**Kick-off: under-rack lifting robot, 600 kg**

Warehouse operators want whole racks brought to their pickers. We will build a battery-driven mobile robot that drives under a rack, lifts it and carries it away. Plan for 300 a year.

**The site**
- Racks are 1000 mm square on four corner legs, with 800 mm clear between the legs both ways. Their undersides are 270 to 290 mm above the floor.
- Aisles are 1200 mm wide. A rack can't swing round in one, so it must keep its heading when the robot changes direction. At the picking station any side must face the picker, with a quarter turn in 4 s at most.
- Indoor concrete, IP20, with joints and steps up to 5 mm. Count on a tyre friction of 0.3.
- Each rack place has a code on the floor.
- Chargers give 55 V and 20 A for 48 V batteries.

**Targets**
- Payload 600 kg, its centre up to 80 mm off the middle and up to 1000 mm above the lifting surface.
- Every rack at least 15 mm off the floor, within 6 s.
- 2 m/s empty, 1.5 m/s loaded.
- 7 hours on a charge.
- 170 kg. Service hoists on site are rated 200 kg.
- ISO 3691-4, with detection of persons to PL d.

**Money and making**
- Production cost: 16,000 dollars. Dedicated tooling: 40,000 dollars in all.
- We are a steel fabricator and machine shop. Two fitters assemble each robot, with one overhead hoist.

The designer's answer:

**Fitting under 270 mm**

The lowest rack gives me 270 mm. I take 250 for the robot and leave 20 for floor and rack tolerance. The highest underside is at 290 and must rise 15, so the lifting surface has to reach 305. A stroke of 60 takes it to 310.

The pieces as I size them add up to about 184 kg, over the 170 aimed at, so I calculate with 784 kg loaded.

The rack must keep its heading while the robot turns. Four steered drive wheels would do that, but need eight servos. Two fixed drive wheels amidships, a lift and a turning deck need four, and the cost target settles it. The deck turns against the chassis under a rack, and turns the rack itself at the station. The body is 950 x 650 over its bumpers and base plate. Its corners sweep a circle of 990, while the rack's legs stand 566 from the middle.

The height is spent like this: 25 ground clearance, 8 base plate, 150 for the mechanism, 12 carrier plate, 35 slewing ring, 10 adapter, 10 deck.

**Grip, empty and loaded**

A loaded stop at 0.8 m/s2 takes 784 x 0.8 = 627 N. At a friction of 0.3 the drive wheels must press on the floor with 2.1 kN. Fixed springs can't supply that, because the empty robot weighs only 1.8 kN and they would lift it off its castors.

So each drive wheel shares a rocker with the front castor on its side. The wheel is 200 behind the pivot. Running forward, the castors trail by 28, so they touch the floor 90 ahead of the pivots and 546 behind. The pivots carry 346/546 = 63% of a centred payload, and the drive wheels 90/290 of that, or 20% in all. A coil spring of 218 N on each rocker's tail and the rockers' own weight raise their share to an estimated 28% of the loaded robot, or 2.15 kN. That is just enough on paper with the load central. With it 80 behind the middle the wheels hold only 0.3 x (2150 - 5886 x 80/546 x 90/290) = 565 N, so the loaded stop is set to 0.65 m/s2, or 510 N, and the drives cap the braking torque at 21 N m a wheel, or 525 N.

The pivots are also the forward tipping line. With the load 80 forward and its centre 1230 above the pins, a stop at 0.65 m/s2 moves the resultant to 80 + 1230 x 0.65/9.81 = 161, inside 200. The brakes alone give 1.0 and 205, but with the robot's own weight the common resultant stays near 160.

Ramping up loaded at 0.5 m/s2, with 2% rolling resistance, takes 546 N, or 22 N m at each 160 mm wheel. A 750 W servo of 2.39 N m through a 12:1 planetary wheel reducer gives 27. At 2 m/s it turns 2,865 rpm of its 3,000. The reducer's own bearings carry the wheel: a turned aluminium hub with a pressed-on polyurethane tyre.

**Lifting from the side**

Upright actuators come to mind first. But a servo of this size with brake and encoder is 145 long, and I have 150 between base plate and carrier. Screws driven by a belt could fit, at the price of several nuts and thrust bearings and a belt round everything in the middle. A linkage is cut bar and turned pins, which is our trade, and needs one motor.

Payload and moving parts weigh 6.4 kN. Two cross shafts carry 70 mm arms that swing 25 degrees either way, which gives the 60 mm. Four upright links push the carrier. At mid stroke the shafts need 6.4 x 70 = 448 N m. The connecting rod pulls on a 96 mm lever with 4.7 kN, and a 40 mm crank needs about 187 N m before friction. I estimate 223 with ordinary bushes and 239 with poor ones. The 164:1 cycloidal reducer is rated 245. Its motor is the wheels' servo again, so there is one large motor to stock. The crank ends near its dead centres, so the brake holds little at either end.

The links are S355, 15 thick, laser-cut and reamed. With the load off centre and the robot stopping, one link sees about 4 kN; across its setting-pin hole that is 4000/(13.4 x 15) = 20 MPa. Two hardened 20 mm posts in bushed aluminium towers take the side forces. Four links on a stiff plate won't share by themselves, so a picked shim goes over each.

**Turning the deck**

A bought four-point slewing ring carries the load's tilt in 35 of height. A 200 W servo, a 35:1 right-angle gearhead and a 20-tooth pinion in the ring's 120 inner teeth give about 110 N m rated and 240 at peak. A uniform 600 kg rack has 600 x (1 + 1)/12 = 100 kg m2. Reaching 60 degrees a second in a second takes 105 N m plus friction, which the peak covers, and a quarter turn takes about 2.5 s. Nothing is welded to the carrier, and its ring seat is milled flat. The ring's dowels enter a hole and a slot, so the scatter of a bought ring can't stop assembly.

**A welded frame with machined seats**

At 300 a year and 40,000 dollars of tooling, a cast frame is out. I weld laser-cut 8 mm S355 into a shallow box: base plate, two long webs, bulkheads. Welding moves the plates, so everything that must line up is cut afterwards. The lift stands on two beds milled in one plane and drilled for dowels. Each rocker's pivot bore and reducer seat are finished in one clamping.

The shell is 934 x 642. I expect an injection mould of that size to swallow the tooling money, so it is thermoformed ABS with 1.5 degrees of draft. Only the small end panels and lenses are injection moulded. The deck is routed from 10 mm aluminium, which helps the mass.

**Seeing people**

Two type 3, PL d laser scanners look ahead and behind. Their plane lies at 194, to catch a 200 mm test piece that stands for a lying person. That leaves 6, or 0.15 degrees at 2.3 m, so tilt under load must still be worked out. Folded brackets on a welded frame aren't level enough for that, so four picked shim rings, 0.2 to 1.8 thick on a 60 pitch, correct up to 1.5 degrees. A safe speed monitor, not the navigation, chooses the fields. The longest is 2.3 m. The loaded robot runs 1.5 x 0.15 + 1.5²/1.3 = 1.96 m, and the empty one 1.73 m at 1.4 m/s2. The loaded stop takes 0.15 + 1.5/0.65 = 2.5 s, so the monitor's ramp is set to suit it, and the brakes close after 2.8 s at most. Pressure-sensitive edges run round both bumpers, and a stop button sits at each end. A camera in the middle of the floor plate reads the codes.

**Power and cables**

A 48 V, 24 Ah lithium iron phosphate pack holds 1,150 Wh, or 165 W over 7 hours. The 24 V units can take 4.5 A, or 108 W, of that, which leaves little for driving. It charges through rear contacts or a front socket, both rated for 55 V and 20 A. Long cables lie in two channels outside the carrier's path, or along the webs. Three cables ride the lift in a free U between two clips, bent to 7.5 diameters or more. The deck has no wiring, so it can turn endlessly.

**Two fitters and a hoist**

Rockers slide in from the sides with drive and wheel fitted, each on a pin screwed in from outside. Rear shaft, lift drive and carrier are built on the bench and lowered in. The lift is screwed down from above; only the posts' stops come from below. Then come slewing ring, scanners, battery, control tray, shell and deck. A rocker can later leave sideways with the lift in place.

**Check**

The changes named below are still missing from the model and hold up its release.

- Fit under the racks: met, 250 of 270 high and 650 of 800 wide.
- Lift: time met, 4 s of 6 at 15 mm/s. Height not shown: 310 - 290 = 20 mm at the highest rack, but bearing on the deck's ends, 280 beyond the adapter, it would bend the 10 mm plate by about 6 and leave 14 of the 15. Where racks bear must be asked, or the deck stiffened.
- Aisle: met, a 990 circle in 1200. The charging socket has a sprung cap that shuts by itself, because one hanging open on a strap would stick out 24 beyond the bumper.
- Quarter turn: met by calculation, 2.5 s of 4.
- Payload and its offset: tipping met by calculation. Lifting isn't proven: an estimated 223 to 239 N m is too near the 245 rated, so it must be measured under load, or a larger reducer fitted. Grip at a friction of 0.3: to be tested; with the load 80 behind the middle the wheels hold an estimated 565 N, 11% over the 510 of a loaded stop. Ramping up takes 600 x 0.5 x 1230/546 x 90/290 = 210 N of load off them and their pull puts back 546 x 80/290 = 151, so they hold 547 N against 546: that ramp must be set lower.
- Speeds: loaded, met by motor speed and torque. Empty, still open: 2 m/s is 7.2 km/h and the castors are rated at 6, so their maker must clear it or faster ones be fitted.
- Steps of 5 mm: missed from a standstill. To climb, the rear castors' 65 mm wheels need 0.63 x 5886 x 200/546 = 1,358 N for the payload alone; the drive wheels hold 645. Castor wheels large enough for that, over 200 mm, don't fit, so steps must be ramped on site or crossed only with a run-up, which must be tested. A rocker allows 11 mm between wheel and castor, but the rear castors have no equaliser.
- 7 hours: missed. Rolling loaded takes 154 x 1.5 = 231 W, and the 57 left allow that for a quarter of the time at most. The battery must hold more, sized for the site's share of driving; 10 Ah add 5 kg. It already fills its bay, so it needs denser cells or a longer frame; which will do must be checked once that share is known.
- Mass: missed, about 184 kg against 170; still within the hoist's 200. Thinning the frame costs stiffness; will the buyer accept up to 195 with the larger battery? That leaves the hoist 5 kg on an estimate, so the first robot is weighed on floor scales before it is hoisted.
- IP20: to be tested.
- ISO 3691-4 and PL d: missed, as long as the flanks, the turning rack and the gap under the deck lack the guards named below. The scanners, speed monitor and down switch are each PL d.
- Cost and tooling: not costed. Four servos, one of them for the lift, cut plate and the formed shell serve them.

Weak spots: the scanners don't guard the flanks. The flanks need pressure-sensitive edges, whose rails have to be worked out round the skirt stops and the rockers' way out, and the station a fixed safety scanner that stops the deck by safe radio and also sees a picker who already stands at the rack. Its field must reach far enough outside the rack's 1414 swing that the deck has stopped before anyone gets there. The gap under the deck closes from 66.5 to 6.5 with no guard, only slow travel and a warning sound. Pressure-sensitive strips must run round the shell's top, and across it under the edges of a crosswise deck, and send the deck up again. They must be let into the shell to stand at most 4 proud, as the lift can overrun by 1 and a formed shell varies, and the hand hole must move out of their way. The rack's legs stand within the scanners' view, and move across it when the chassis turns beneath the rack; whether the fields can be shaped round them must be tried. Failing that, it must turn there at a crawl, on its edges alone. Releasing the brakes to push the robot away needs a live battery, so a socket for an outside supply must be added.

design.py (build123d, millimetres) builds the pieces and their assembly, and ends with product, the parts list, where each made piece names the folder of its shop programs. Its other words: bodies: what moves as one, the first standing still; joins: how the copies of a body hold; joints: a tree, each at 0 in the pose drawn; stops: copies that meet at the end of a range; loops: pins that close a linkage; couples: gears, screws, belts and cables; rolls: how it runs on the floor; springs: their two ends; cables: drawn only; order: each copy with the way it comes from, and how far; show: about six seconds of the product at work; along: threaded on before the wire is fixed; bends: pressed aside as the other moves; carries: the load of its use; yearly: how many are made in a year; spec: the ratings, loads, sizes and flows of such a product; drives: what moves each axis; tools: tool points with their payload. Part 1 of 4:

FILE: design.py
"""Warehouse lifting mobile robot, 600 kg: two drive wheels, a crank-and-link lift and a turning deck."""
import functools
import math

from build123d import *


# ---- Shell, deck and fittings
HEIGHT, CLEARANCE = 250, 25
DECK_HALF_L, DECK_HALF_W, DECK_BOW, DECK_CORNER, DECK_T, DECK_EDGE = 470, 319, 630, 85, 10, 1
DECK_PCD, DECK_SCREWS, DECK_SINK = 280, 8, 0.6
SHELL_HALF_L, SHELL_HALF_W, SHELL_BOW, SHELL_CORNER = 467, 321, 600, 80
SHOULDER_Z, SHOULDER_R, SHELL_TOP, TOP_R, COVE_R, DRAFT = 175, 11, 233.5, 10, 6, 1.5
SHELL_WALL, SHELL_SHEET, SKIRT_GAP = 3.5, 6, 2  # the shell hangs on its standoffs, clear of the frame
DIMPLE_R, DIMPLE_DEPTH = 13, 6  # the shell's screws lie below its top, out of the deck's way
UPPER_HALF_L, UPPER_HALF_W, UPPER_SWEEP, UPPER_CORNER, UPPER_NOSE, UPPER_ROOT = 418, 299, 10, 40, 200, 155
HUMP_R, HUMP_BLEND, ARCH_R = 135, 25, 90
HATCH = 396  # the carrier rises through the shell's top
HAND_HOLE, HAND_HOLE_AT = 70, (295, 105)  # the lights' one plug is reached through it
NOTCH_X, NOTCH_W, NOTCH_Z, NOTCH_R = 394, 102, 168, 9
WINDOW_W, WINDOW_TOP, WINDOW_R = 208, 113, 22
RAIL_X, RAIL_H, RAIL_T, RAIL_GAP = 341, 35, 3, 2
EDGE_X, EDGE_Z, EDGE_H, EDGE_T, EDGE_R = 364, 37, 27, 8, 4
LEAD_SLEEVE, LEAD_HOLE = (8, 5), 8.5  # the switching edge's lead passes the rail in a rubber sleeve
FOOT_W, FOOT_SCREWS = 20, [(368, 296), (437, 140), (437, -140), (368, -296)]
LIGHT_Z, LIGHT_L, LIGHT_H, LIGHT_ANGLE, LIGHT_SHIFT, LIGHT_PROUD = 81, 146, 14, 29, 21, 1
LENS_BACK, LENS_RIM, LENS_WALL, LENS_DRAFT, LENS_BOSS, LENS_PITCH = 458, 5, 2, 0.7, 6.4, 90
LENS_PILOT = (1.2, 1.05, 13)  # radii and depth of the holes for the light board's screws
LIGHT_BOARD, LIGHT_BOARD_CORNER, LIGHT_PLUG, BOARD_T, BOARD_HOLE = (140, 22), 4, (28, 0), 1.6, 3.2
BUTTON_Y, BUTTON_Z, WELL_D, WELL_X = 81, 87, 38, 443
FUNNEL_MOUTH, FUNNEL_BACK, FUNNEL_X = (102, 40), (68, 26), 437
PANEL_W, PANEL_H, PANEL_WALL, PANEL_INSET, PANEL_DRAFT = 254, 64, 2.5, 8.5, 0.7  # behind the shell
PANEL_POSTS, POST_WELL, PANEL_BODY_L = (234, 40), 8.5, 26
RIB_PITCH, RIB_L, RIB_T, RIB_H = 60, 248, 1.3, 10  # they carry a blow on the stop button to the posts
STOP_HOLE, SOCKET_HOLE = 16.2, 22.3  # standard panel holes for 16 and 22 mm fittings
SWITCH_X, SWITCH_Y, SWITCH_Z, SWITCH_PORT = 424, 144, 144, 26  # main switch and brake release, behind two ports in the shell's rear
SWITCH_BRACKET_W, SWITCH_BRACKET_T, SWITCH_BRACKET_Z, SWITCH_SCREW_Z = 32, 2, (88, 124, 162), (96, 110)
LASER_X, LASER_W, LASER_Z, LASER_H, LASER_HEAD, LASER_TOP = 414, 80, 128, 54, 70, 223  # scan plane at 194; a type 3, PL d scanner is 80 wide, and its guard widens with it
LASER_CAP, LASER_NECK = 9, 58  # the window narrows downward, under its cap
GUARD_Z, GUARD_H, GUARD_T = 168, 16, 2
GUARD_TAB, GUARD_SCREW = (16, 20), (-3, 156)
LASER_SOCKETS = {"network": (1, 24, 12), "outputs": (1, 4, 12), "field set": (-1, 4, 12)}  # side, x and z
WHEEL_D, HUB_D, WHEEL_OUT, CAP_PCD = 160, 136, 317, 70
WHEEL_W, CAP_T = 50, 3

# ---- Chassis
PLATE = 8
BASE_HALF_W, WHEEL_GAP, RELIEF_X = 325, 72, 117
WHEEL_GAP_Y, RELIEF_Y, ACCESS_HOLE = 232, 305, 26
REDUCER_GAP, REDUCER_GAP_Y, MOTOR_TROUGH, MOTOR_TROUGH_Y = 48, 186, (56, 3), 53  # the wheel drives dip into a cut-out and a trough
CAMERA_HOLE = (68, 56)  # the floor camera looks through it, and comes out through it
WEB_Y, WEB_HALF_L, WEB_TOP, WEB_TOP_HALF_L, BULKHEAD_TOP = 152, 392, 176, 362, 127
MOTOR_WINDOW_X, MOTOR_WINDOW_TOP, CABLE_WINDOW, CABLE_WINDOW_AT = (-52, 66), 140, (150, 100), (-165, 102)
FRONT_WINDOW, FRONT_WINDOW_AT = (110, 104), (306, 102)  # the lift motor backs into it to leave its reducer
TRIM_X, TRIM_L, TRIM_T, TRIM_LEG = -180, 86, 2, 6  # rubber trims where cables pass the windows
TIE_HOLE, TIE_PITCH, WEB_TIE_AT, CROSS_TIE_AT = 6, 20, [(-185, 164), (-10, 158)], (-48, 44)  # holes for cable ties
CHANNEL_X, CHANNEL_Y, CHANNEL_Z, CHANNEL_POST = (-90, 196), 224, 177, 24  # the channels lie outside the carrier's path
CHANNEL_W, CHANNEL_H, CHANNEL_T, CHANNEL_TIES = 50, 28, 2, (-110, 0, 110)
SKIRT_STOP, SKIRT_STOP_AT = (174, 16), (207, 307)  # they back the shell's lower edge against a kick
CROSS_X, CROSS_H, TONGUE_W, TONGUE_TOP = -198, 56, 104, 226
TONGUE_FLOOR, TONGUE_WAIST, TONGUE_GAP = 118, 196, 2  # the scanner slides back through the tongue, on its bracket
CROSS_BAR_X, CROSS_BAR = 96, (48, 20)  # low and wide, under the deck's drive
CHEEK_X, CHEEK_Y, CHEEK_H, CHEEK_POST_X = (100, 244), 208, 78, 196
BED_T, BED_W, BED_FACED, BED_TAB, BED_TAIL = 6, 70, 128, (27, 42), (381, 78)  # the lift's seats, milled in one plane after welding
CLAMP_HOLE, CLAMP_Y = 8.5, 140  # bolts through beds and base plate hold them for welding, and the chassis for milling
CASTOR_X, CASTOR_Y, CASTOR_H, CASTOR_D, CASTOR_W, CASTOR_GAP, CASTOR_TRAIL = 318, 232, 100, 65, 24, 8, 28  # twin wheels
CASTOR_PLATE, CASTOR_HOLES, CASTOR_WELL = (66, 100), (45, 80), 140
SHELF_X, SHELF_Y, SHELF_R, TOE_X, TOE_Y = (246, 354), 285, 16, 284, 180
SHELF_T, SHELF_ARCH = 12, ((208, 258), 66)  # the gusset under a rear shelf arches over the swinging castor
BRACKET_T, BRACKET_DROP, BRACKET_SCREW_Z, BRACKET_EAR, BRACKET_RELIEF = 3, 24, 111, 18, 4
FITTING_PITCH, CONTACT_PITCH, LASER_PITCH = 76, 32, 60
LASER_SHIM = (5.1, 10, 0.5)  # DIN 988 shim rings between scanner and bracket; each is picked, from 0.2 to 1.8 in steps of 0.1, to level the scan plane

# ---- Wheel drives and rockers
PIVOT_X, ROCK, ROCKER_Y, ROCKER_T, ROCKER_HUB_R = 200, 2.2, 250, 12, 54  # the pivots are the chassis's front support, under the front shaft
BOSS_D, BOSS_COLLAR, BOSS_L = 44, 50, 70  # the collar sets the boss square on its plate
PIN_D, PIN_HEAD, PIN_STUD, PIN_NECK, RELIEF = 25, (36, 10), (16, 24), (13, 3.5), (2, 0.3)  # a shoulder bolt with a hexagon head
PIVOT_NUT = (34, 20)  # welded to the long web, so that the pin is turned from outside
ROCKER_KEEL, ROCKER_BACK, TAIL_H, TOE_H, KNEE_H, ROCKER_FILLET, WELD_GAP = -38, 42, 24, 14, 36, 5, 0.3
KEEL_X, BACK_X, TAIL_ROOT, KNEE_X, TOE_TIP = (20, 238), 185, -68, (276, 260), 350  # corners of the rocker's outline
BUFFER_X, BUFFER_D, BUFFER_H, BUFFER_SQUEEZE = -100, 20, 20, 5  # it cushions the last degree of the wheel's drop
SPRING_AT, SPRING_D, SPRING_WIRE, SPRING_COILS, SPRING_FREE = (-105, 281), 24, 3, 11, 88  # 8.1 N/mm, 218 N as drawn: it presses the drive wheel down
SPRING_GUIDE, SPRING_SEAT_W, SPRING_SEAT_HOLE, SPRING_WASHER = (9, 12, 120), 28, 14, (8.4, 24, 2)
JAW_X, JAW_Y, JAW_H = -84, (246, 264), 22  # a steel jaw round the rocker's tail ends the swing
CUP_D, CUP_DEPTH, SEAT_D, HUB_TIGHT = 112, 30, 130, 0.15  # the tyre's band is pressed on, between the hub's rim and the cap
REDUCER_PILOT, REDUCER_FLANGE, REDUCER_PCD, REDUCER_BACK, WHEEL_RATIO = 80, 108, 94, 50, 12
OUTPUT_D, OUTPUT_PCD, OUTPUT_SPIGOT = 72, 50, 25
SERVO_80 = dict(flange=80, pilot=70, pcd=90, screw=5, shaft=19, nose=35, key=6, stator=90, brake=35, encoder=20, collar=46)  # 80 mm servo flange
SERVO_60 = dict(flange=60, pilot=50, pcd=70, screw=4, shaft=14, nose=30, key=5, stator=65, brake=30, encoder=20, collar=36)  # 60 mm servo flange
SERVO_FLANGE_T, PLUG_H, COLLAR_Z, COLLAR_L, SLIT = 8, 10, 5, 13, 1.5
SERVO_PLUGS = {"brake": (-6, 14, 16), "encoder": (8, 10, 12)}  # offset, width and length of the two angled plugs

# ---- Lift
STROKE = 60
LINK_X, SHAFT_Z, ARM_R, LEVER_R, TIE_ANGLE, DRIVE_R, DRIVE_ANGLE = 140, 85, 70, 72, 95, 96, 70  # lever angles at mid stroke
ARM_Y, ARM_T, ARM_HUB_R, EYE_R, ROD_EYE_R, SHANK_W, SIDE_PLAY = 108, 15, 28, 17, 20, 20, 0.5
LINK_L, ROD_L, CRANK_R, CRANK_X, CRANK_Z, CRANK_T, CRANK_HUB_R = 110, 99, 40, 310, 106, 20, 36  # the crank lifts through 167 degrees, over the top
ROD_PIN_D, ROD_PIN_L, ROD_PIN_HEAD, ROD_PIN_TIGHT = 20, 20, (24, 3), 0.04  # pressed through arm and crank
ROD_WASHER, CIRCLIP_T, CIRCLIP_GROOVE = (20, 28, 1), 1.2, (19, 1.3)  # DIN 988 shim ring; DIN 471 circlip and its groove
SHAFT_D, HEX_AF, RUN, SHAFT_RUN, END_PLAY = 35, 30, 0.05, 0.1, 0.4
SHAFT_LEAD, HEX_LEAD, HEX_MOUTH = (0.5, 1.5), (2.5, 1.5), 31.5  # lead-ins across and along the shaft, and the countersink of the arms
PEDESTAL_W, PEDESTAL_T, PEDESTAL_H, PEDESTAL_PITCH, PEDESTAL_DOWEL_PITCH = 64, 30, 77, 52, 30
MOUNT_T, MOUNT_BOSS_T, MOUNT_R, MOUNT_CORNER, MOUNT_PITCH = 20, 25, 68, 20, 116
MOUNT_TOE, MOUNT_TOE_SCREW = (26, 22, 44), 32  # two toes reach toward the connecting rod's line of pull
CYCLO_PILOT, CYCLO_FLANGE, CYCLO_FLANGE_T, CYCLO_PCD, CYCLO_BOLTS, CYCLO_BACK, LIFT_RATIO = 113, 133, 20, 123, 12, 57, 164
TOWER_X, TOWER_W, TOWER_FOOT, TOWER_PITCH, TOWER_ROOM, PAD_T, PAD_D, PAD_BORE = 158, 50, (80, 12), (32, 66), 32, 6, 44, 25
STOP_PAD = (21, 30)  # bore and outside; both pads take the 1 by which the crank can overrun either end
POST_D, POST_L, POST_SEAT, POST_COUNTERBORE, POST_FLATS = 20, 142, 3, (18, 6.5), (16, 4)  # the flats key the posts to the carrier
POST_SEATS, POST_SEAT_R = (20, 21), 4  # the front post is located; the rear one finds its tower before its screw is tightened
CARRIER_Z, CARRIER_T, CARRIER_D, CARRIER_STOCK, CARRIER_MIDDLE = 183, 12, 380, 15, 286  # the ring's seat is milled; the middle stays as rolled
CARRIER_WINDOW, CARRIER_WINDOW_X = 150, -50  # a hand reaches the camera and the cable loop through it
CARRIER_CLAMPS = [(x, y) for x in (-60, 60) for y in (-100, 100)]  # they hold it on the mill
LUG_W, LUG_PITCH, LUG_COUNTERBORE, LUG_SHIM = 34, 22, (11, 6.5), 1  # each shim is picked, from 0.5 to 1.5, so that all four links bear
SHIM_L, LUG_DOWEL, LUG_DOWEL_DEPTH, LUG_DOWEL_HOLE = 50, (6, 16), 7, 6.2  # the slotted shim slides in beside the screws, by its tail
SET_Z, SET_PIN, SET_DEPTH = 128, 6, 13  # setting pins through links and lugs into the towers hold them upright for the carrier
# Composite bushes: bore, outside, length, flange
ROCKER_BUSH, SHAFT_BUSH, POST_BUSH = (25, 28, 21.5, 35), (35, 39, 26, 47), (20, 23, 25, 0)
LINK_BUSH, ROD_BUSH = (16, 18, 15, 0), (20, 23, 15, 0)

# ---- Deck drive
RING_D, RING_RACE, RING_H, RING_STEP, RING_PCD, RING_BOLTS = 370, 311, 30, 5, 344, 8
MODULE, RING_TEETH, PINION_TEETH, BACKLASH, PINION_W, PINION_Z, PINION_BORE = 2, 120, 20, 0.15, 22, 200, 16
PINION_KEY = (5, 2.3)  # DIN 6885 keyway
PINION_ANGLE, GEARHEAD_W, GEARHEAD_L, GEARHEAD_BACK, TURN_RATIO = 30, 62, 125, 55, 35  # bearing, two planetary stages and the bevel stage
ADAPTER_D, ADAPTER_BORE, ADAPTER_T, HOME_R, HOME_ANGLE, TARGET_D = 380, 100, 10, 70, -60, 6
LOOP_X, LOOP_W, LOOP_R, LOOP_TIP, CLIP_Y, CLIP_DROP = 35, 144, 53, 86, -15, 40  # the carrier's cables lie in a free U between two clips
CLIP_BORE, CLIP_D, CLIP_W, CLIP_T, CLIP_REACH = 14, 18, 12, 2, 15  # DIN 3016 lined clip
LOOP_BRACKET_DROP, LOOP_SCREW_DROP, LOOP_PITCH = 24, 16, 34

# ---- Electrics
TRAY_T, TRAY_X, TRAY_HALF_W, TRAY_CORNER, STANDOFF_H, STRAP_W = 3, (222, 356), 270, 10, 45, 20
TRAY_NOTCH_X, TRAY_NOTCH_Y = 286, (-147, -98)  # the drive arm swings in it
STANDOFF_X = (245, 345, -245, -345)
BATTERY_X, BATTERY_SIZE, BATTERY_PITCH, BATTERY_HANDLE = -295, (168, 290), (100, 256), (110, 16, 38, 10)
BATTERY_SHIFT = 9  # the case lies ahead of its straps' middle, and lifts out past the rear scanner
TERMINAL_AT, TERMINAL_W, TERMINAL_Z = (0, 80), 70, 192
# The battery's sockets: the way that each faces, in degrees, and its offset
BATTERY_SOCKETS = {"plus": (90, -27), "minus": (90, 0), "contacts": (180, 10), "hand charger": (180, -8), "main switch": (180, -26), "bus": (0, 20)}
# Boxed units: length, width, height, the pitch of the screws in their two ears, and their sockets: (side, x, z), or (0, x, y) on the lid
DRIVE_PLUGS = ("supply", "safe in", "safe out", "bus in", "bus out", "resistor", "speed", "encoder", "motor")
DRIVE = (122, 36, 75, 138, {name: (0, 13 * k - 52, 0) for k, name in enumerate(DRIVE_PLUGS)})
CONTROLLER = (150, 84, 36, 166, {"front laser": (-1, 60, 24), "obstacle camera": (-1, 30, 24), "floor camera": (-1, 0, 24), "rear laser": (-1, -60, 24),
                                 "board": (1, 62, 24), "left aerial": (1, 40, 8), "right aerial": (1, -40, 8), "speaker": (1, -62, 24)})
SAFETY_INPUTS = ("supply", "board", "front stop", "front edge", "front laser", "wheel drives", "lift drives", "rear stop", "rear edge", "rear laser", "start", "release", "contactor", "monitor")
SAFETY = (92, 36, 36, 106, {name: (0, 13 * (k % 7) - 39, 18 * (k // 7) - 9) for k, name in enumerate(SAFETY_INPUTS)})
MONITOR_PLUGS = ("right wheel", "front field set", "safety", "left wheel", "down switch", "rear field set")
MONITOR = (44, 40, 36, 58, {name: (0, 14 - 14 * (k % 3), 20 * (k // 3) - 10) for k, name in enumerate(MONITOR_PLUGS)})
CONVERTER = (90, 50, 28, 106, {"plus": (1, -36, 8), "minus": (1, -36, 21), "out": (1, 33, 7)})
FUSE = (58, 24, 26, 72, {"in": (0, -21, 0), "safety": (0, -7, 0), "logic": (0, 7, 0), "out": (0, 21, 0)})
CONTACTOR = (44, 40, 42, 58, {"in": (0, -10, -10), "out": (0, 10, 10), "coil": (0, -10, 10)})
BUS = (90, 26, 30, 104, {"plus": (0, -34, 6.5), "minus": (0, -12, 6.5), "safety": (0, 12, 6.5), "logic": (0, 34, 6.5), 0: (0, -34, -6.5), 1: (0, -12, -6.5), 2: (0, 12, -6.5), 3: (0, 34, -6.5)})
RESISTOR, SPEAKER = (80, 26, 18, 94, {"in": (0, 30, 0)}), (44, 44, 22, 58, {"in": (-1, 0, 12)})
SOCKET_W, SOCKET_L, EAR_T, DRIVE_X, DRIVE_Y = 11, 6, 3, -166, (186, 226)
# Where they stand: x, y and turn
CONTROLLER_AT, SPEAKER_AT, BOARD_AT = (289, 0, 90), (321, -122, 0), (289, 121, 0)  # on the tray
CONVERTERS_AT = [(289, 196, 0), (289, -196, 180)]  # on the tray: for the logic, and for the stop circuit
FUSE_AT, CONTACTOR_AT, SAFETY_AT, MONITOR_AT = (-268, 214, 90), (-319, 232, 0), (-265, -222, 90), (-319, -232, 0)  # on the rear shelves, clear of the castors' screws
BUS_AT, RESISTOR_AT = (-180, 278, 0), (-180, -278, 0)  # on the base plate
AERIAL_AT, AERIAL_D, AERIAL_H = (289, 250), 36, 12
MAIN_BOARD, MAIN_BOARD_CORNER, MAIN_BOARD_PITCH, SPACER_H = (100, 54), 3, (90, 44), 8
BOARD_PLUGS = {
    "supply": (33, 19, 0), "safety": (8, 20, 0), "drives": (-10, 20, 0),
    "high switch": (-42, 8, 90), "home switch": (-42, -8, 90), "controller": (-18, -20, 0), "lights": (12, -20, 0),
}
READER_W, READER_H, HAT_SPAN, HAT_TOP, HAT_FOOT, HAT_T, HAT_PITCH, READER_PITCH = 50, 48, 68, 92, 17, 2, 88, 30
READER_PORT = 18  # the camera's socket looks up through its bracket
SENSOR_L, SENSOR_GAP, SENSOR_HOLE = 50, 2, 12.5  # M12 x 1 inductive switches
SENSOR_HOLES = [(185, 51), (238, 118)]  # the front arm's edge reaches them about 1 before either end of the lift

# ---- Fasteners: ISO 4762 head and key, ISO 273 clearance, coarse pitch
HEAD_D = {3: 5.5, 4: 7, 5: 8.5, 6: 10, 8: 13, 10: 16}
KEY_AF = {3: 2.5, 4: 3, 5: 4, 6: 5, 8: 6, 10: 8}
CLEAR = {3: 3.4, 4: 4.5, 5: 5.5, 6: 6.6, 8: 9, 10: 11}
PITCH = {3: 0.5, 4: 0.7, 5: 0.8, 6: 1, 8: 1.25, 10: 1.5, 12: 1.75, 16: 2}
SUNK_HEAD, SINK, COUNTERBORE, LEAD_IN = 2.24, 0.2, (14.5, 9), 0.5
# Blind threads: size and depth
END_THREAD, LUG_THREAD, STANDOFF_THREAD, CAP_THREAD, LOOP_THREAD, LASER_THREAD = (10, 20), (6, 11), (5, 10), (4, 10), (4, 9), (5, 11)
PIN_THREAD, DOWEL_D, RING_DOWEL_DEPTH = 12, 8, 12  # each ring of the slewing ring has two dowels, pressed to the floor of H7 holes
DOWEL_HOLE, DOWEL_SLOT = 8.2, 10  # in the carrier, a hole locates the ring to the pinion, and a slot that points at the hole clocks it
ADAPTER_DOWEL_HOLE = 8.4  # ISO 273 fine: these dowels only lead the adapter onto its countersunk screws
DOWEL_L, SEAT_DOWEL_DEPTH = 20, 12  # the lift's dowels stand half in the beds, and fit H7 holes
ARM_WASHER, STOP_WASHER, PINION_WASHER, SHELL_WASHER = (10.5, 38, 5), (10.5, 30, 2.5), (5.5, 22, 3), (5.3, 15, 1)  # bore, outside and thickness

# ---- Worked out
SIDES = (1, -1)  # left, right; or front, rear
FLOOR = CLEARANCE + PLATE
AXLE_Z = WHEEL_D / 2
WEB_OUT, BULKHEAD_OUT = WEB_Y + PLATE, WEB_HALF_L + PLATE
RAIL_TOP = FLOOR + RAIL_H
TRAY_Z = WEB_TOP + TRAY_T
HUB_Y, HUB_L, CAP_D = WHEEL_OUT - WHEEL_W, WHEEL_W - CAP_T, HUB_D - 1
OUTPUT_FACE = HUB_Y + CUP_DEPTH - ROCKER_Y
BOSS_Y = CHEEK_Y + PLATE + END_PLAY + (ROCKER_BUSH[1] - ROCKER_BUSH[0]) / 2
PIN_Y = WEB_OUT + PIVOT_NUT[1]
PIN_L = 2 * BOSS_Y + BOSS_L - CHEEK_Y - PLATE - PIN_Y
ROCKER_MOUTH, SHAFT_MOUTH = ((bush[1] - bush[0]) / 2 + LEAD_IN for bush in (ROCKER_BUSH, SHAFT_BUSH))  # chamfers that clear the bend under an ISO 3547 flange
SWING = math.degrees(math.asin(STROKE / 2 / ARM_R))
SHAFT_X = tuple(end * LINK_X + ARM_R * math.cos(math.radians(SWING)) for end in SIDES)
LINK_Z = SHAFT_Z - STROKE / 2
LUG_Z = LINK_Z + LINK_L
ARM_OUT = ARM_Y + ARM_T
PEDESTAL_Y = ARM_Y - END_PLAY - (SHAFT_BUSH[1] - SHAFT_BUSH[0]) / 2
LUG_Y = ARM_Y - 2 * SIDE_PLAY - 2 * ARM_T
BED_Z, SHELF_Z = FLOOR + BED_T, CASTOR_H + SHELF_T
MOUNT_Y = PEDESTAL_Y - MOUNT_BOSS_T
CYCLO_FACE = ARM_OUT - CRANK_T - MOUNT_Y
GROOVE_Z = ARM_T + 2 * SIDE_PLAY + ROD_WASHER[2]
TOWER_H = CARRIER_Z - PAD_T - BED_Z
POST_Z = CARRIER_Z + POST_SEAT - POST_L
TOWER_STEP = POST_Z + PAD_T + STROKE - BED_Z
RING_Z = CARRIER_Z + CARRIER_T
ADAPTER_Z = RING_Z + RING_H + RING_STEP
GEARHEAD_DROP = GEARHEAD_L - GEARHEAD_W / 2
LOOP_Z = CARRIER_Z - CLIP_DROP - CLIP_D / 2  # the moving clip; the fixed one stands half the stroke higher
LOOP_BRACKET_X, LOOP_BRACKET_Z = TOWER_W / 2 - TOWER_X, LOOP_Z + STROKE / 2 - CLIP_D / 2
FITTING_DEPTH = FUNNEL_X - BULKHEAD_OUT - 0.5
PANEL_FRONT = SHELL_HALF_L - PANEL_INSET
BRACKET_PITCH, BRACKET_Z = LASER_W + 2 * BRACKET_RELIEF + BRACKET_EAR, LASER_Z - LASER_SHIM[2]
TOP, BOTTOM = (Align.CENTER, Align.CENTER, Align.MAX), (Align.CENTER, Align.CENTER, Align.MIN)


def polar(radius, angle, centre=(0, 0)):
    return (centre[0] + radius * math.cos(math.radians(angle)), centre[1] + radius * math.sin(math.radians(angle)))


def circle_of(pcd, count, start=0):
    return [polar(pcd / 2, start + 360 * k / count) for k in range(count)]


def grid(dx, dy, centre=(0, 0)):
    return [(centre[0] + i * dx / 2, centre[1] + j * dy / 2) for i in SIDES for j in SIDES]


def pair(pitch, x=0, y=0, turn=0):
    return [polar(end * pitch / 2, turn, (x, y)) for end in SIDES]


def bearing(start, end):
    return math.degrees(math.atan2(end[1] - start[1], end[0] - start[0]))


# Pins of the linkage, lowered, as (x, z)
TIE_PINS = [polar(LEVER_R, TIE_ANGLE + SWING, (x, SHAFT_Z)) for x in SHAFT_X]
DRIVE_PIN = polar(DRIVE_R, DRIVE_ANGLE + SWING, (SHAFT_X[0], SHAFT_Z))
CRANK_AT = (CRANK_X, CRANK_Z)
REACH = math.dist(DRIVE_PIN, CRANK_AT)
CRANK_ANGLE = bearing(CRANK_AT, DRIVE_PIN) - math.degrees(math.acos((REACH**2 + CRANK_R**2 - ROD_L**2) / (2 * REACH * CRANK_R)))
CRANK_PIN = polar(CRANK_R, CRANK_ANGLE, CRANK_AT)

# Hole patterns that two pieces share
DECK_HOLES = circle_of(DECK_PCD, DECK_SCREWS)
ADAPTER_HOLES, ADAPTER_DOWELS = circle_of(DECK_PCD, 4, 22.5), circle_of(DECK_PCD, 2, 67.5)
RING_HOLES, RING_DOWELS = circle_of(RING_PCD, RING_BOLTS, 22.5), circle_of(RING_PCD, 2, 90)
OUTPUT_HOLES, CAP_HOLES = circle_of(OUTPUT_PCD, 6, 30), circle_of(CAP_PCD, 3, 60)
REDUCER_HOLES, CYCLO_HOLES = circle_of(REDUCER_PCD, 8, 22.5), circle_of(CYCLO_PCD, CYCLO_BOLTS, 15)
GEARHEAD_HOLES = circle_of(SERVO_60["pcd"], 4, 45)
PINION_AT, HOME_AT = polar(MODULE * (RING_TEETH - PINION_TEETH) / 2, PINION_ANGLE), polar(HOME_R, HOME_ANGLE)
GEARHEAD_SCREWS = [(PINION_AT[0] + x, PINION_AT[1] + y) for x, y in GEARHEAD_HOLES]
MOVING_CLIP, FIXED_CLIP = (LOOP_X + CLIP_REACH, CLIP_Y), (LOOP_X - LOOP_W + CLIP_REACH, CLIP_Y)
PEDESTALS_AT = [(x, side * (PEDESTAL_Y - PEDESTAL_T / 2)) for x in SHAFT_X for side in SIDES if (x, side) != (SHAFT_X[0], -1)]  # the reducer's mount is the fourth
MOUNT_BOSS_AT = (SHAFT_X[0], -MOUNT_Y - MOUNT_BOSS_T / 2)
PEDESTAL_HOLES = [p for centre in [PEDESTALS_AT[0], MOUNT_BOSS_AT] + PEDESTALS_AT[1:] for p in pair(PEDESTAL_PITCH, *centre)]
MOUNT_HOLES = pair(MOUNT_PITCH, CRANK_X, -MOUNT_Y - MOUNT_TOE_SCREW)
MOUNT_DOWELS = [MOUNT_BOSS_AT, (CRANK_X + MOUNT_PITCH / 2, -MOUNT_Y - MOUNT_T / 2)]
TOWER_HOLES = [p for centre in pair(2 * TOWER_X) for p in grid(*TOWER_PITCH, centre)]
SEAT_DOWELS = MOUNT_DOWELS + [p for centre in PEDESTALS_AT for p in pair(PEDESTAL_DOWEL_PITCH, *centre)] + grid(2 * TOWER_X, TOWER_PITCH[1])
BED_CLAMPS = [(x, side * CLAMP_Y) for x in SHAFT_X for side in SIDES] + [(CRANK_X + MOUNT_PITCH / 2, -CLAMP_Y)]
LUGS_AT = grid(2 * LINK_X, 2 * LUG_Y + ARM_T)
LUG_HOLES = [p for centre in LUGS_AT for p in pair(LUG_PITCH, *centre)]
BUFFER_HOLES, SPRING_HOLES = ([(x, side * y) for side in SIDES] for x, y in ((BUFFER_X, ROCKER_Y + ROCKER_T / 2), SPRING_AT))
DRIVES_AT = [(DRIVE_X, side * y) for side in SIDES for y in DRIVE_Y]
DRIVE_HOLES = [p for at in DRIVES_AT for p in pair(DRIVE[3], *at)]
FOOT_HOLES = [(end * x, end * y) for end in SIDES for x, y in FOOT_SCREWS]
STANDOFFS = [(x, side * (WEB_Y + PLATE / 2)) for x in STANDOFF_X for side in SIDES]
TRAY_HOLES = [p for unit, at in ((CONTROLLER, CONTROLLER_AT), *[(CONVERTER, at) for at in CONVERTERS_AT], (SPEAKER, SPEAKER_AT)) for p in pair(unit[3], *at)]
SHELF_HOLES = [p for unit, at in ((FUSE, FUSE_AT), (CONTACTOR, CONTACTOR_AT), (SAFETY, SAFETY_AT), (MONITOR, MONITOR_AT)) for p in pair(unit[3], *at)]
BAY_HOLES = [p for unit, at in ((BUS, BUS_AT), (RESISTOR, RESISTOR_AT)) for p in pair(unit[3], *at)]
SWITCH_HOLES = [(side * SWITCH_Y, z) for side in SIDES for z in SWITCH_SCREW_Z]
BOARD_HOLES = grid(*MAIN_BOARD_PITCH, BOARD_AT[:2])
BATTERY_HOLES = grid(*BATTERY_PITCH, (BATTERY_X, 0))
LASER_HOLES = grid(LASER_PITCH, LASER_PITCH)


# ======== Features that many pieces share


def bores(points, d, top, depth):
    with Locations(*[(x, y, top) for x, y in points]):
        Cylinder(d / 2, depth, align=TOP, mode=Mode.SUBTRACT)


def tap_holes(plane, points, d, depth):
    """Blind threads under a plane, with the tap drill's run-out."""
    with Locations(plane):
        bores(points, d, 0, depth)
        bores(points, d - PITCH[d], 0, depth + 2 * PITCH[d])


def sunk_holes(plane, points, d, depth, sink=SINK):
    """Holes for ISO 10642 screws."""
    with Locations(plane), Locations(*points):
        CounterSinkHole(CLEAR[d] / 2, SUNK_HEAD * d / 2 + sink, depth, counter_sink_angle=90)


def lead_in(part, d, size=LEAD_IN):
    chamfer(part.edges().filter_by(GeomType.CIRCLE).filter_by(lambda e: abs(2 * e.radius - d) < 0.01), size)


def socket(place):
    """A keyed socket that stands on a place, along its z."""
    with Locations(place):
        Box(SOCKET_W, SOCKET_W, SOCKET_L, align=BOTTOM)


def facing(x, y, z, way):
    """A place on an upright face that looks that way, in degrees."""
    return Plane((x, y, z), (*polar(1, way + 90), 0), (*polar(1, way), 0)).location


def limb(a, ra, b, rb):
    """Two eyes and the tapered web between them."""
    way, lean = bearing(a, b), math.degrees(math.acos((ra - rb) / math.dist(a, b)))
    with BuildSketch() as outline:
        Polygon(polar(ra, way - lean, a), polar(rb, way - lean, b), polar(rb, way + lean, b), polar(ra, way + lean, a), align=None)
        for centre, radius in ((a, ra), (b, rb)):
            with Locations(centre):
                Circle(radius)
    return outline.sketch


def plan(half_l, half_w, bow, corner, inset=0):
    """Straight sides, bowed ends and round corners."""
    half_l, half_w, bow, corner = (size - inset for size in (half_l, half_w, bow, corner))
    end = half_l - bow + math.sqrt(bow**2 - half_w**2)
    with BuildSketch() as outline:
        with BuildLine():
            Line((-end, -half_w), (end, -half_w))
            ThreePointArc((end, -half_w), (half_l, 0), (end, half_w))
            Line((end, half_w), (-end, half_w))
            ThreePointArc((-end, half_w), (-half_l, 0), (-end, -half_w))
        make_face()
        fillet(outline.vertices(), corner)
    return outline.sketch


def shell_plan(inset=0):
    return plan(SHELL_HALF_L, SHELL_HALF_W, SHELL_BOW, SHELL_CORNER, inset)


CORNER_Y = SHELL_HALF_W - SHELL_CORNER
CORNER_X = SHELL_HALF_L - SHELL_BOW + math.sqrt((SHELL_BOW - SHELL_CORNER) ** 2 - CORNER_Y**2)


def end_angle(x):
    """How far round the shell's corner a band reaches that ends at x."""
    return math.degrees(math.acos((x - CORNER_X) / SHELL_CORNER))


def band(outer, inner, x):
    """A strip round one end of the shell, between two insets, with square ends."""
    tip = polar(2 * SHELL_CORNER, end_angle(x), (CORNER_X, CORNER_Y))
    with BuildSketch() as strip:
        add(shell_plan(outer))
        add(shell_plan(inner), mode=Mode.SUBTRACT)
        Polygon((CORNER_X, -CORNER_Y), (tip[0], -tip[1]), (2 * SHELL_HALF_L, -tip[1]), (2 * SHELL_HALF_L, tip[1]), tip, (CORNER_X, CORNER_Y), align=None, mode=Mode.INTERSECT)
    return strip.sketch


def light_plane(end, side):
    """The back of a corner light: z outward, x along it toward the robot's side."""
    x, y = polar(LIGHT_SHIFT, LIGHT_ANGLE + 90, polar(LENS_BACK, LIGHT_ANGLE))
    (nx, ny), (ux, uy) = polar(1, LIGHT_ANGLE), polar(1, LIGHT_ANGLE + 90)
    return Plane((end * x, side * y, LIGHT_Z), (end * ux, side * uy, 0), (end * nx, side * ny, 0))


# ======== Skin


@functools.cache
def shell_body(inset=0, below=0):
    """The solid under the shell's outside or, with an inset, under its inside."""
    foot = FLOOR - below
    with BuildPart() as body:
        extrude(Pos(0, 0, foot) * shell_plan(inset - below * math.tan(math.radians(DRAFT))), SHELL_TOP - foot, taper=DRAFT)
        with BuildSketch(Plane.XZ) as side:  # the shoulder arches over the wheels
            with Locations((0, SHOULDER_Z - inset)):
                Rectangle(3 * SHELL_HALF_L, 2 * SHOULDER_Z, align=(Align.CENTER, Align.MAX))
            with Locations((0, AXLE_Z)):
                Circle(HUMP_R - inset)
            fillet(side.vertices().filter_by(lambda v: abs(v.X) < HUMP_R), HUMP_BLEND + inset)
        extrude(amount=SHELL_HALF_L, both=True, mode=Mode.INTERSECT)
        high = body.edges().filter_by(lambda e: e.bounding_box().min.Z > AXLE_Z)
        fillet(high.filter_by(lambda e: e.bounding_box().size.Y < SHELL_HALF_W or abs(e.center().X) > 2 * HUMP_R), SHOULDER_R - inset)
        sweep = math.radians(UPPER_SWEEP)
        nose, half_w = UPPER_HALF_L - inset / math.cos(sweep), UPPER_HALF_W - inset
        flank = nose - half_w * math.tan(sweep)
        with BuildSketch(Plane.XY.offset(UPPER_ROOT)) as upper:  # the upper wall falls back from the lasers
            Polygon((nose, 0), (flank, half_w), (-flank, half_w), (-nose, 0), (-flank, -half_w), (flank, -half_w), align=None)
            fillet(upper.vertices().filter_by(lambda v: abs(v.Y) > 1), UPPER_CORNER - inset)
            fillet(upper.vertices().filter_by(lambda v: abs(v.Y) < 1), UPPER_NOSE - inset)
        extrude(amount=SHELL_TOP - inset - UPPER_ROOT, taper=DRAFT)
        fillet(body.edges(Select.NEW), COVE_R + 0.85 * inset)  # the sheet stays thicker over the tool's edge
        fillet(body.edges().group_by(Axis.Z)[-1], TOP_R - inset)
        floor = DIMPLE_R + inset * math.tan(math.radians(45 / 2))
        with Locations([(x, y, SHELL_TOP - inset) for x, y in STANDOFFS]):
            Cone(floor, floor + DIMPLE_DEPTH, DIMPLE_DEPTH, align=TOP, mode=Mode.SUBTRACT)
        for radius, blend in ((floor, SHELL_SHEET + inset), (floor + DIMPLE_DEPTH, SHELL_SHEET - inset)):
            fillet(body.edges().filter_by(GeomType.CIRCLE).filter_by(lambda e: e.is_closed and abs(e.radius - radius) < 0.01), blend)
    return body.part

def make_shell():
    with BuildPart() as shell:
        add(shell_body())
        add(shell_body(SHELL_WALL, PLATE), mode=Mode.SUBTRACT)
        split(bisect_by=Plane.XY.offset(FLOOR + SKIRT_GAP))
        with BuildSketch(Plane.XZ):  # wheel arches
            with Locations((0, AXLE_Z / 2)):
                SlotCenterToCenter(AXLE_Z, 2 * ARCH_R, rotation=90)
        extrude(amount=BASE_HALF_W, both=True, mode=Mode.SUBTRACT)
        with BuildSketch(Plane.XY.offset(NOTCH_Z)):  # hatch, hand hole and laser notches
            Circle(HATCH / 2)
            with Locations(HAND_HOLE_AT):
                Circle(HAND_HOLE / 2)
            with Locations(pair(2 * NOTCH_X + NOTCH_W)):
                RectangleRounded(NOTCH_W, NOTCH_W, NOTCH_R)
        extrude(amount=HEIGHT - NOTCH_Z, mode=Mode.SUBTRACT)
        for turn in (0, 180):  # room for the bumper rails
            extrude(Rot(0, 0, turn) * band(-EDGE_T, FOOT_W, RAIL_X - RAIL_GAP), RAIL_TOP + RAIL_GAP, dir=(0, 0, 1), mode=Mode.SUBTRACT)
        with BuildSketch(Plane.YZ):  # panel windows
            RectangleRounded(WINDOW_W, 2 * WINDOW_TOP, WINDOW_R)
        extrude(amount=SHELL_HALF_L, both=True, mode=Mode.SUBTRACT)
        with BuildSketch(Plane.YZ), Locations(pair(2 * SWITCH_Y, 0, SWITCH_Z)):
            Circle(SWITCH_PORT / 2)
        extrude(amount=-SHELL_HALF_L, mode=Mode.SUBTRACT)
        with BuildSketch(*[light_plane(end, side) for end in SIDES for side in SIDES]):
            SlotOverall(LIGHT_L, LIGHT_H)
        extrude(amount=SHELL_CORNER, mode=Mode.SUBTRACT)
        bores(STANDOFFS, CLEAR[6], HEIGHT, HEIGHT - SHOULDER_Z)  # M5 screws, with room for the plastic to move
    return shell.part


def make_blind_grommet():
    """z = 0 is the shell's top."""
    with BuildPart() as grommet:
        Cylinder(HAND_HOLE / 2 + 5, 2, align=BOTTOM)
        fillet(grommet.edges().group_by(Axis.Z)[-1], 1.5)
        Cylinder(HAND_HOLE / 2, SHELL_WALL, align=TOP)
        with Locations((0, 0, -SHELL_WALL)):
            Cone(HAND_HOLE / 2 - 0.5, HAND_HOLE / 2 + 1, 2, align=TOP)
        bores([(0, 0)], HAND_HOLE - 6, 0, SHELL_WALL + 2)
    return grommet.part


def make_deck():
    with BuildPart() as deck:
        extrude(plan(DECK_HALF_L, DECK_HALF_W, DECK_BOW, DECK_CORNER), DECK_T)
        chamfer(deck.edges().group_by(Axis.Z)[-1], DECK_EDGE)
        sunk_holes(Plane.XY.offset(DECK_T), DECK_HOLES, 8, DECK_T, DECK_SINK)
    return deck.part


def lens_bound(inset):
    """The shell's plan as a solid, in the lens's coordinates."""
    with BuildPart() as bound:
        extrude(Pos(0, 0, LIGHT_Z) * shell_plan(inset), RAIL_H, both=True)
    return light_plane(1, 1).location.inverse() * bound.part


def lens_body(wall=0):
    """A nose that fills the shell's slot, and a rim behind it; with wall, the room inside."""
    lean = math.tan(math.radians(DRAFT))
    nose = (LIGHT_Z - FLOOR) * lean - LIGHT_PROUD
    rim = (LIGHT_Z + LIGHT_H / 2 + LENS_RIM - FLOOR) * lean + SHELL_WALL
    with BuildPart() as body:
        for grow, inset in ((0.05, nose), (LENS_RIM, rim)):
            with BuildPart():
                with BuildSketch():
                    SlotOverall(LIGHT_L + 2 * (grow - wall), LIGHT_H + 2 * (grow - wall))
                extrude(amount=RAIL_H, taper=LENS_DRAFT)
                add(lens_bound(inset + wall), mode=Mode.INTERSECT)
    return body.part


def make_lens():
    with BuildPart() as lens:
        add(lens_body())
        add(lens_body(LENS_WALL), mode=Mode.SUBTRACT)
        with BuildPart():  # bosses for the light board
            with Locations(pair(LENS_PITCH)):
                Cone(LENS_BOSS / 2 - 0.3, LENS_BOSS / 2 + 0.1, RAIL_H, align=BOTTOM)
            add(lens_bound(LENS_WALL / 2), mode=Mode.INTERSECT)
        with Locations(pair(LENS_PITCH)):
            Cone(*LENS_PILOT, align=BOTTOM, mode=Mode.SUBTRACT)
    return lens.part


def make_light_board():
    with BuildPart() as board:
        with BuildSketch():
            RectangleRounded(*LIGHT_BOARD, LIGHT_BOARD_CORNER)
        extrude(amount=BOARD_T)
        bores(pair(LENS_PITCH), BOARD_HOLE, BOARD_T, BOARD_T)
    return board.part


def panel_bow(inset=0):
    """The cylinder on which the end panel's face lies; z points outward from the bulkhead, y up."""
    bow = SHELL_BOW - PANEL_INSET
    with BuildPart() as body:
        with Locations(Location((0, 0, PANEL_FRONT - BULKHEAD_OUT - bow), (90, 0, 0))):
            Cylinder(bow - inset, 2 * PANEL_H)
    return body.part


def panel_hollows(wall=0):
    """The camera's funnel, two wells and four posts: their insides or, with a wall, their outsides."""
    front, back, floor = (x - BULKHEAD_OUT for x in (PANEL_FRONT, FUNNEL_X, WELL_X))
    lean = math.tan(math.radians(PANEL_DRAFT))
    with BuildPart() as hollows:
        for z, (width, height) in ((back, FUNNEL_BACK), (front, FUNNEL_MOUTH)):
            with BuildSketch(Plane.XY.offset(z)):
                RectangleRounded(width + 2 * wall, height + 2 * wall, 3 + wall)
        loft()
        for points, d, z in ((pair(2 * BUTTON_Y), WELL_D, floor), (grid(*PANEL_POSTS), POST_WELL, PANEL_WALL)):
            depth = front - z + wall
            with Locations([(x, y, z - wall) for x, y in points]):
                Cone(d / 2 + wall, d / 2 + wall + depth * lean, depth, align=BOTTOM)
    return hollows.part


PANEL_HOLES = [(grid(*PANEL_POSTS), CLEAR[4], PANEL_WALL), ([(-BUTTON_Y, 0)], STOP_HOLE, WELL_X - BULKHEAD_OUT), ([(BUTTON_Y, 0)], SOCKET_HOLE, WELL_X - BULKHEAD_OUT)]


def make_end_panel():
    with BuildPart() as panel:
        Box(PANEL_W, PANEL_H, PANEL_FRONT - BULKHEAD_OUT + 1, align=BOTTOM)
        add(panel_bow(PANEL_WALL), mode=Mode.SUBTRACT)
        with BuildPart():  # ribs along both edges
            depth = PANEL_FRONT - FUNNEL_X
            for centre in pair(RIB_PITCH, turn=90):
                for z, grow in ((0, 0), (depth, 2 * depth * math.tan(math.radians(PANEL_DRAFT)))):
                    with BuildSketch(Plane.XY.offset(FITTING_DEPTH + z)), Locations(centre):
                        Rectangle(RIB_L + grow, RIB_T + grow)
                loft()
            add(panel_bow(PANEL_WALL + RIB_H), mode=Mode.SUBTRACT)
        add(panel_hollows(PANEL_WALL))
        add(panel_bow(), mode=Mode.INTERSECT)
        add(panel_hollows(), mode=Mode.SUBTRACT)
        for points, d, top in PANEL_HOLES:
            bores(points, d, top, PANEL_WALL)
    return panel.part


def make_bumper_rail():
    with BuildPart() as rail:
        extrude(band(0, RAIL_T, RAIL_X), RAIL_H, dir=(0, 0, 1))
        with Locations(Plane.YZ):  # for the switching edge's lead
            bores([(0, RAIL_H / 2)], LEAD_HOLE, SHELL_HALF_L + 1, 2 * RAIL_T)
    return rail.part


def make_rail_foot():
    with BuildPart() as foot:
        extrude(band(RAIL_T, RAIL_T + FOOT_W, RAIL_X), RAIL_T, dir=(0, 0, 1))
        bores(FOOT_SCREWS, CLEAR[5], RAIL_T, RAIL_T)
    return foot.part


def make_bumper_edge():
    with BuildPart() as edge:
        extrude(band(-EDGE_T, 0, EDGE_X), EDGE_H, dir=(0, 0, 1))
        outer = (SHELL_BOW + EDGE_T, SHELL_CORNER + EDGE_T)
        fillet(edge.edges().filter_by(GeomType.CIRCLE).filter_by(lambda e: min(abs(e.radius - r) for r in outer) < 0.01), EDGE_R)
        with Locations(Plane.YZ.offset(SHELL_HALF_L + 1)), Locations((0, FLOOR + RAIL_H / 2 - EDGE_Z)):
            Cylinder(LEAD_SLEEVE[0] / 2, LEAD_SLEEVE[1] + 1, align=TOP)
    return edge.part


def make_laser():
    """Its origin is the middle of its underside."""
    with BuildPart() as laser:
        with BuildSketch():
            RectangleRounded(LASER_W, LASER_W, 4)
        extrude(amount=LASER_H)
        with Locations((0, 0, LASER_TOP - LASER_Z - LASER_CAP)):
            Cone(LASER_NECK / 2, LASER_HEAD / 2 - 0.5, LASER_TOP - LASER_Z - LASER_CAP - LASER_H, align=TOP)
            Cylinder(LASER_HEAD / 2, LASER_CAP, align=BOTTOM)
        fillet(laser.edges().group_by(Axis.Z)[-1], 3)
        with Locations([facing(x, side * LASER_W / 2, z, 90 * side) for side, x, z in LASER_SOCKETS.values()]):  # M12 sockets
            Cylinder(6, PLUG_H, align=BOTTOM)
        d, depth = LASER_THREAD
        bores(LASER_HOLES, d, depth, depth)
        for side in SIDES:
            with Locations(Location((GUARD_SCREW[0], side * LASER_W / 2, GUARD_SCREW[1] - LASER_Z), (-90 * side, 0, 0))):
                Cylinder(1.5, 6, align=TOP, mode=Mode.SUBTRACT)
    return laser.part


def make_laser_guard():
    """A folded band round the scanner; z = 0 is the band's lower edge."""
    half = LASER_W / 2
    with BuildPart() as guard:
        with BuildSketch(Plane.XY.offset(-GUARD_TAB[1])):
            with Locations((-half, 0)):
                RectangleRounded(2 * LASER_W + 2 * GUARD_T, LASER_W + 2 * GUARD_T, 2 * GUARD_T)
                RectangleRounded(2 * LASER_W, LASER_W, GUARD_T, mode=Mode.SUBTRACT)
        extrude(amount=GUARD_TAB[1] + GUARD_H)
        with BuildSketch(Plane.XZ):
            rear = GUARD_SCREW[0] - GUARD_TAB[0] / 2
            with Locations((rear, 0)):
                Rectangle(2 * LASER_W, GUARD_H, align=Align.MIN)
                Rectangle(*GUARD_TAB, align=(Align.MIN, Align.MAX))
            with Locations((GUARD_SCREW[0], GUARD_SCREW[1] - GUARD_Z)):
                Circle(CLEAR[3] / 2, mode=Mode.SUBTRACT)
        extrude(amount=LASER_W, both=True, mode=Mode.INTERSECT)
    return guard.part


def make_laser_bracket():
    """A platform with an ear folded down on each side; its origin is under the scanner's middle, on its top face."""
    heel = BULKHEAD_OUT - LASER_X
    with BuildPart() as bracket:
        with BuildSketch(Plane.XZ):
            with Locations((heel, 0)):
                RectangleRounded(4 * LASER_W, 4 * LASER_W, 2 * BRACKET_T, align=(Align.MIN, Align.MAX))
            with Locations((heel + BRACKET_T, -BRACKET_T)):
                RectangleRounded(4 * LASER_W, 4 * LASER_W, BRACKET_T, align=(Align.MIN, Align.MAX), mode=Mode.SUBTRACT)
            with Locations((heel, 0)):
                Rectangle(LASER_W / 2 - heel, BRACKET_DROP, align=(Align.MIN, Align.MAX), mode=Mode.INTERSECT)
        extrude(amount=(BRACKET_PITCH + BRACKET_EAR) / 2, both=True)
        with Locations((heel + 2 * BRACKET_T, 0)):
            Box(LASER_W, BRACKET_PITCH - BRACKET_EAR, BRACKET_DROP, align=(Align.MAX, Align.CENTER, Align.MAX), mode=Mode.SUBTRACT)
        Box(LASER_W, LASER_W, BRACKET_T, align=TOP)
        with BuildSketch(), Locations(pair(LASER_W + BRACKET_RELIEF, heel + 2 * BRACKET_T, 0, 90)):  # bend reliefs
            SlotCenterToCenter(BRACKET_RELIEF, BRACKET_RELIEF)
        extrude(amount=-BRACKET_T, mode=Mode.SUBTRACT)
        bores(LASER_HOLES, CLEAR[LASER_THREAD[0]], 0, BRACKET_T)
        with Locations(Plane.YZ.offset(heel)):
            bores(pair(BRACKET_PITCH, 0, BRACKET_SCREW_Z - BRACKET_Z), CLEAR[4], BRACKET_T, BRACKET_T)
    return bracket.part


def make_switch_bracket():
    """Folded to a Z; its origin is on the switch's axis, on the face that takes the collar; y is up."""
    foot, step, top = (z - SWITCH_Z for z in SWITCH_BRACKET_Z)
    back, t = BULKHEAD_OUT - SWITCH_X, SWITCH_BRACKET_T
    with BuildPart() as bracket:
        with BuildSketch(Plane.YZ) as section:
            outer, inner = [(step, back), (step - t, 0)], [(step - t, back + t), (step, -t)]
            Polygon((foot, back), outer[0], inner[1], (top, -t), (top, 0), outer[1], inner[0], (foot, back + t), align=None)
            for corners, radius in ((outer, 2 * t), (inner, t)):
                fillet(section.vertices().filter_by(lambda v: min(math.dist((v.X, v.Y), c) for c in corners) < 0.01), radius)
        extrude(amount=SWITCH_BRACKET_W / 2, both=True)
        bores([(0, 0)], SOCKET_HOLE, 0, t)
        bores([(0, z - SWITCH_Z) for z in SWITCH_SCREW_Z], CLEAR[4], back + t, t)
    return bracket.part


FITTING_SOCKET = facing(-FITTING_PITCH / 2 - 7, 0, 7, 180)  # on its end, so that the plug lies along the bulkhead


def make_fitting(lenses):
    """The obstacle camera or the charging block, between bulkhead and funnel."""
    depth = FITTING_DEPTH
    with BuildPart() as fitting:
        with BuildSketch():
            RectangleRounded(FITTING_PITCH + 14, FUNNEL_BACK[1] + 2, 4)
        extrude(amount=depth)
        bores(pair(FITTING_PITCH), CLEAR[4], depth, depth)
        bores(pair(FITTING_PITCH), 8, depth, depth - 5)
        socket(FITTING_SOCKET)
        if lenses:
            bores([(-22, 0), (0, 0), (22, 0)], 10, depth, 1.5)
        else:
            bores(pair(CONTACT_PITCH), 8, depth, 14)
    return fitting.part


def make_charge_contact():
    with BuildPart() as contact:
        Box(22, 16, 14, align=BOTTOM)
        fillet(contact.edges().group_by(Axis.Z)[-1], 2)
        Cylinder(4, 12, align=TOP)
    return contact.part


def make_panel_body(thread, collar, rise, recess):
    """A panel fitting: collar in front, thread through the panel, terminals behind."""
    with BuildPart() as body:
        Cylinder(collar / 2, rise, align=BOTTOM)
        chamfer(body.edges().group_by(Axis.Z)[-1], 0.8)
        Cylinder(thread / 2, 10, align=TOP)
        Cylinder(thread / 2 - 1, PANEL_BODY_L, align=TOP)
        bores([(0, 0)], recess[0], rise, recess[1])
    return body.part


def make_stop_head():
    with BuildPart() as head:
        with Locations((0, 0, 9)):
            Cylinder(15, 12, align=BOTTOM)
        fillet(head.edges().group_by(Axis.Z)[-1], 5)
        with Locations((0, 0, 1)):
            Cylinder(6.4, 8, align=BOTTOM)
        with BuildSketch(Plane.XY.offset(21)):  # grooves that show the way to turn
            for start in (0, 120, 240):
                SlotArc(CenterArc((0, 0), 7.5, start, 80), 1.4)
        extrude(amount=-0.6, mode=Mode.SUBTRACT)
    return head.part


def make_insert(pins=0, keyhole=False):
    """The socket's insulator, a button's face or the main switch's barrel."""
    with BuildPart() as insert:
        Cylinder(11, 8, align=BOTTOM)
        if pins:
            bores(circle_of(11, pins, 90), 3.5, 8, 6)
        if keyhole:
            with Locations((0, 0, 8)):
                Box(2, 8, 6, align=TOP, mode=Mode.SUBTRACT)
    return insert.part


def make_socket_cap():
    """The sprung cap, shut, with its hinge on top; coordinates as the socket's."""
    with BuildPart() as cap:
        with Locations((0, 0, 8)):
            Cylinder(16, 9, align=BOTTOM)
            Cylinder(14, 6, align=BOTTOM, mode=Mode.SUBTRACT)
        fillet(cap.edges().group_by(Axis.Z)[-1], 1)
        with Locations((0, 16, 12)):
            Box(8, 3, 5, align=BOTTOM)
    return cap.part


# ======== Chassis


BASE_THREADS = {4: DRIVE_HOLES + BAY_HOLES + pair(HAT_PITCH, turn=90), 5: FOOT_HOLES, 6: BUFFER_HOLES, 8: SPRING_HOLES}
SEAT_THREADS = {6: PEDESTAL_HOLES + TOWER_HOLES, 8: MOUNT_HOLES}


def make_base_plate():
    with BuildPart() as base:
        with BuildSketch():
            add(plan(SHELL_HALF_L, BASE_HALF_W, SHELL_BOW, SHELL_CORNER))
            for side in SIDES:
                with Locations((0, side * BASE_HALF_W)):
                    RectangleRounded(2 * WHEEL_GAP, 2 * (BASE_HALF_W - WHEEL_GAP_Y), PLATE, mode=Mode.SUBTRACT)
                    RectangleRounded(2 * REDUCER_GAP, 2 * (BASE_HALF_W - REDUCER_GAP_Y), PLATE, mode=Mode.SUBTRACT)
                with Locations((RELIEF_X / 2, side * BASE_HALF_W)):
                    RectangleRounded(RELIEF_X, 2 * (BASE_HALF_W - RELIEF_Y), PLATE, mode=Mode.SUBTRACT)
            RectangleRounded(*CAMERA_HOLE, PLATE / 2, mode=Mode.SUBTRACT)
        extrude(amount=PLATE)
        with BuildSketch(Plane.XY.offset(PLATE)), Locations(pair(2 * BASE_HALF_W, turn=90)):
            RectangleRounded(MOTOR_TROUGH[0], 2 * (BASE_HALF_W - MOTOR_TROUGH_Y), PLATE)
        extrude(amount=-MOTOR_TROUGH[1], mode=Mode.SUBTRACT)
        bores(grid(2 * CASTOR_X, 2 * CASTOR_Y), CASTOR_WELL, PLATE, PLATE)
        bores(pair(2 * TOWER_X), TOWER_ROOM, PLATE, PLATE)  # the posts' stops go in here
        bores(SEAT_DOWELS, DOWEL_D, PLATE, PLATE)
        bores(BED_CLAMPS, CLAMP_HOLE, PLATE, PLATE)
        for d, points in (*BASE_THREADS.items(), *SEAT_THREADS.items()):
            bores(points, d, PLATE, PLATE)
    return base.part


def bed_holes(end):
    """The holes of the front or the rear bed, by size."""
    holes = {**{CLEAR[d]: points for d, points in SEAT_THREADS.items()}, DOWEL_D: SEAT_DOWELS, TOWER_ROOM: pair(2 * TOWER_X), CLAMP_HOLE: BED_CLAMPS}
    return {d: [p for p in points if p[0] * end > 0] for d, points in holes.items()}


def make_bed(end):
    """It spans the long webs under a shaft, with a tab under the tower; the front one has a tail under the reducer's mount."""
    shaft = SHAFT_X[end < 0]
    with BuildPart() as bed:
        with BuildSketch() as outline:
            with Locations((shaft, 0)):
                Rectangle(BED_W, 2 * WEB_Y)
            tip = TOWER_X - BED_TAB[0] if end > 0 else -TOWER_X - BED_TAB[0]
            with Locations((tip, 0)):
                Rectangle(shaft - tip, 2 * BED_TAB[1], align=(Align.MIN, Align.CENTER))
            if end > 0:
                with Locations((shaft, -WEB_Y)):
                    Rectangle(BED_TAIL[0] - shaft, WEB_Y - BED_TAIL[1], align=Align.MIN)
            fillet(outline.vertices().filter_by(lambda v: abs(v.Y) < WEB_Y - 1), PLATE / 2)
        extrude(amount=PLATE)
        with Locations((0, 0, BED_T)):
            Box(2 * WEB_HALF_L, 2 * BED_FACED, PLATE, align=BOTTOM, mode=Mode.SUBTRACT)
        for d, points in bed_holes(end).items():
            if points:
                bores(points, d, PLATE, PLATE)
    return bed.part


def make_front_bed():
    return make_bed(1)


def make_rear_bed():
    return make_bed(-1)


def make_long_web():
    """x and y are the robot's x and z."""
    with BuildPart() as web:
        with BuildSketch():
            half = [(WEB_HALF_L, FLOOR), (WEB_HALF_L, BULKHEAD_TOP), (WEB_TOP_HALF_L, WEB_TOP)]
            Polygon(*half, *[(-x, z) for x, z in reversed(half)], align=None)
            with Locations((sum(MOTOR_WINDOW_X) / 2, 0)):
                RectangleRounded(MOTOR_WINDOW_X[1] - MOTOR_WINDOW_X[0], 2 * MOTOR_WINDOW_TOP, PLATE, mode=Mode.SUBTRACT)
            for size, centre in ((CABLE_WINDOW, CABLE_WINDOW_AT), (FRONT_WINDOW, FRONT_WINDOW_AT)):
                with Locations(centre):
                    RectangleRounded(*size, 2 * PLATE, mode=Mode.SUBTRACT)
        extrude(amount=PLATE)
        bores(TIE_PINS[:1], ACCESS_HOLE, PLATE, PLATE)  # the tie rod's front screw goes in here
        bores([(PIVOT_X, AXLE_Z)], PIN_STUD[0] + 2, PLATE, PLATE)
        bores([(LINK_X, SET_Z)], SET_PIN + 2, PLATE, PLATE)
        bores(SENSOR_HOLES, SENSOR_HOLE, PLATE, PLATE)
        bores([p for centre in WEB_TIE_AT for p in pair(TIE_PITCH, *centre)], TIE_HOLE, PLATE, PLATE)
        tap_holes(Plane((0, WEB_TOP, PLATE / 2), (1, 0, 0), (0, 1, 0)), [(x, 0) for x in STANDOFF_X], *STANDOFF_THREAD)
    return web.part
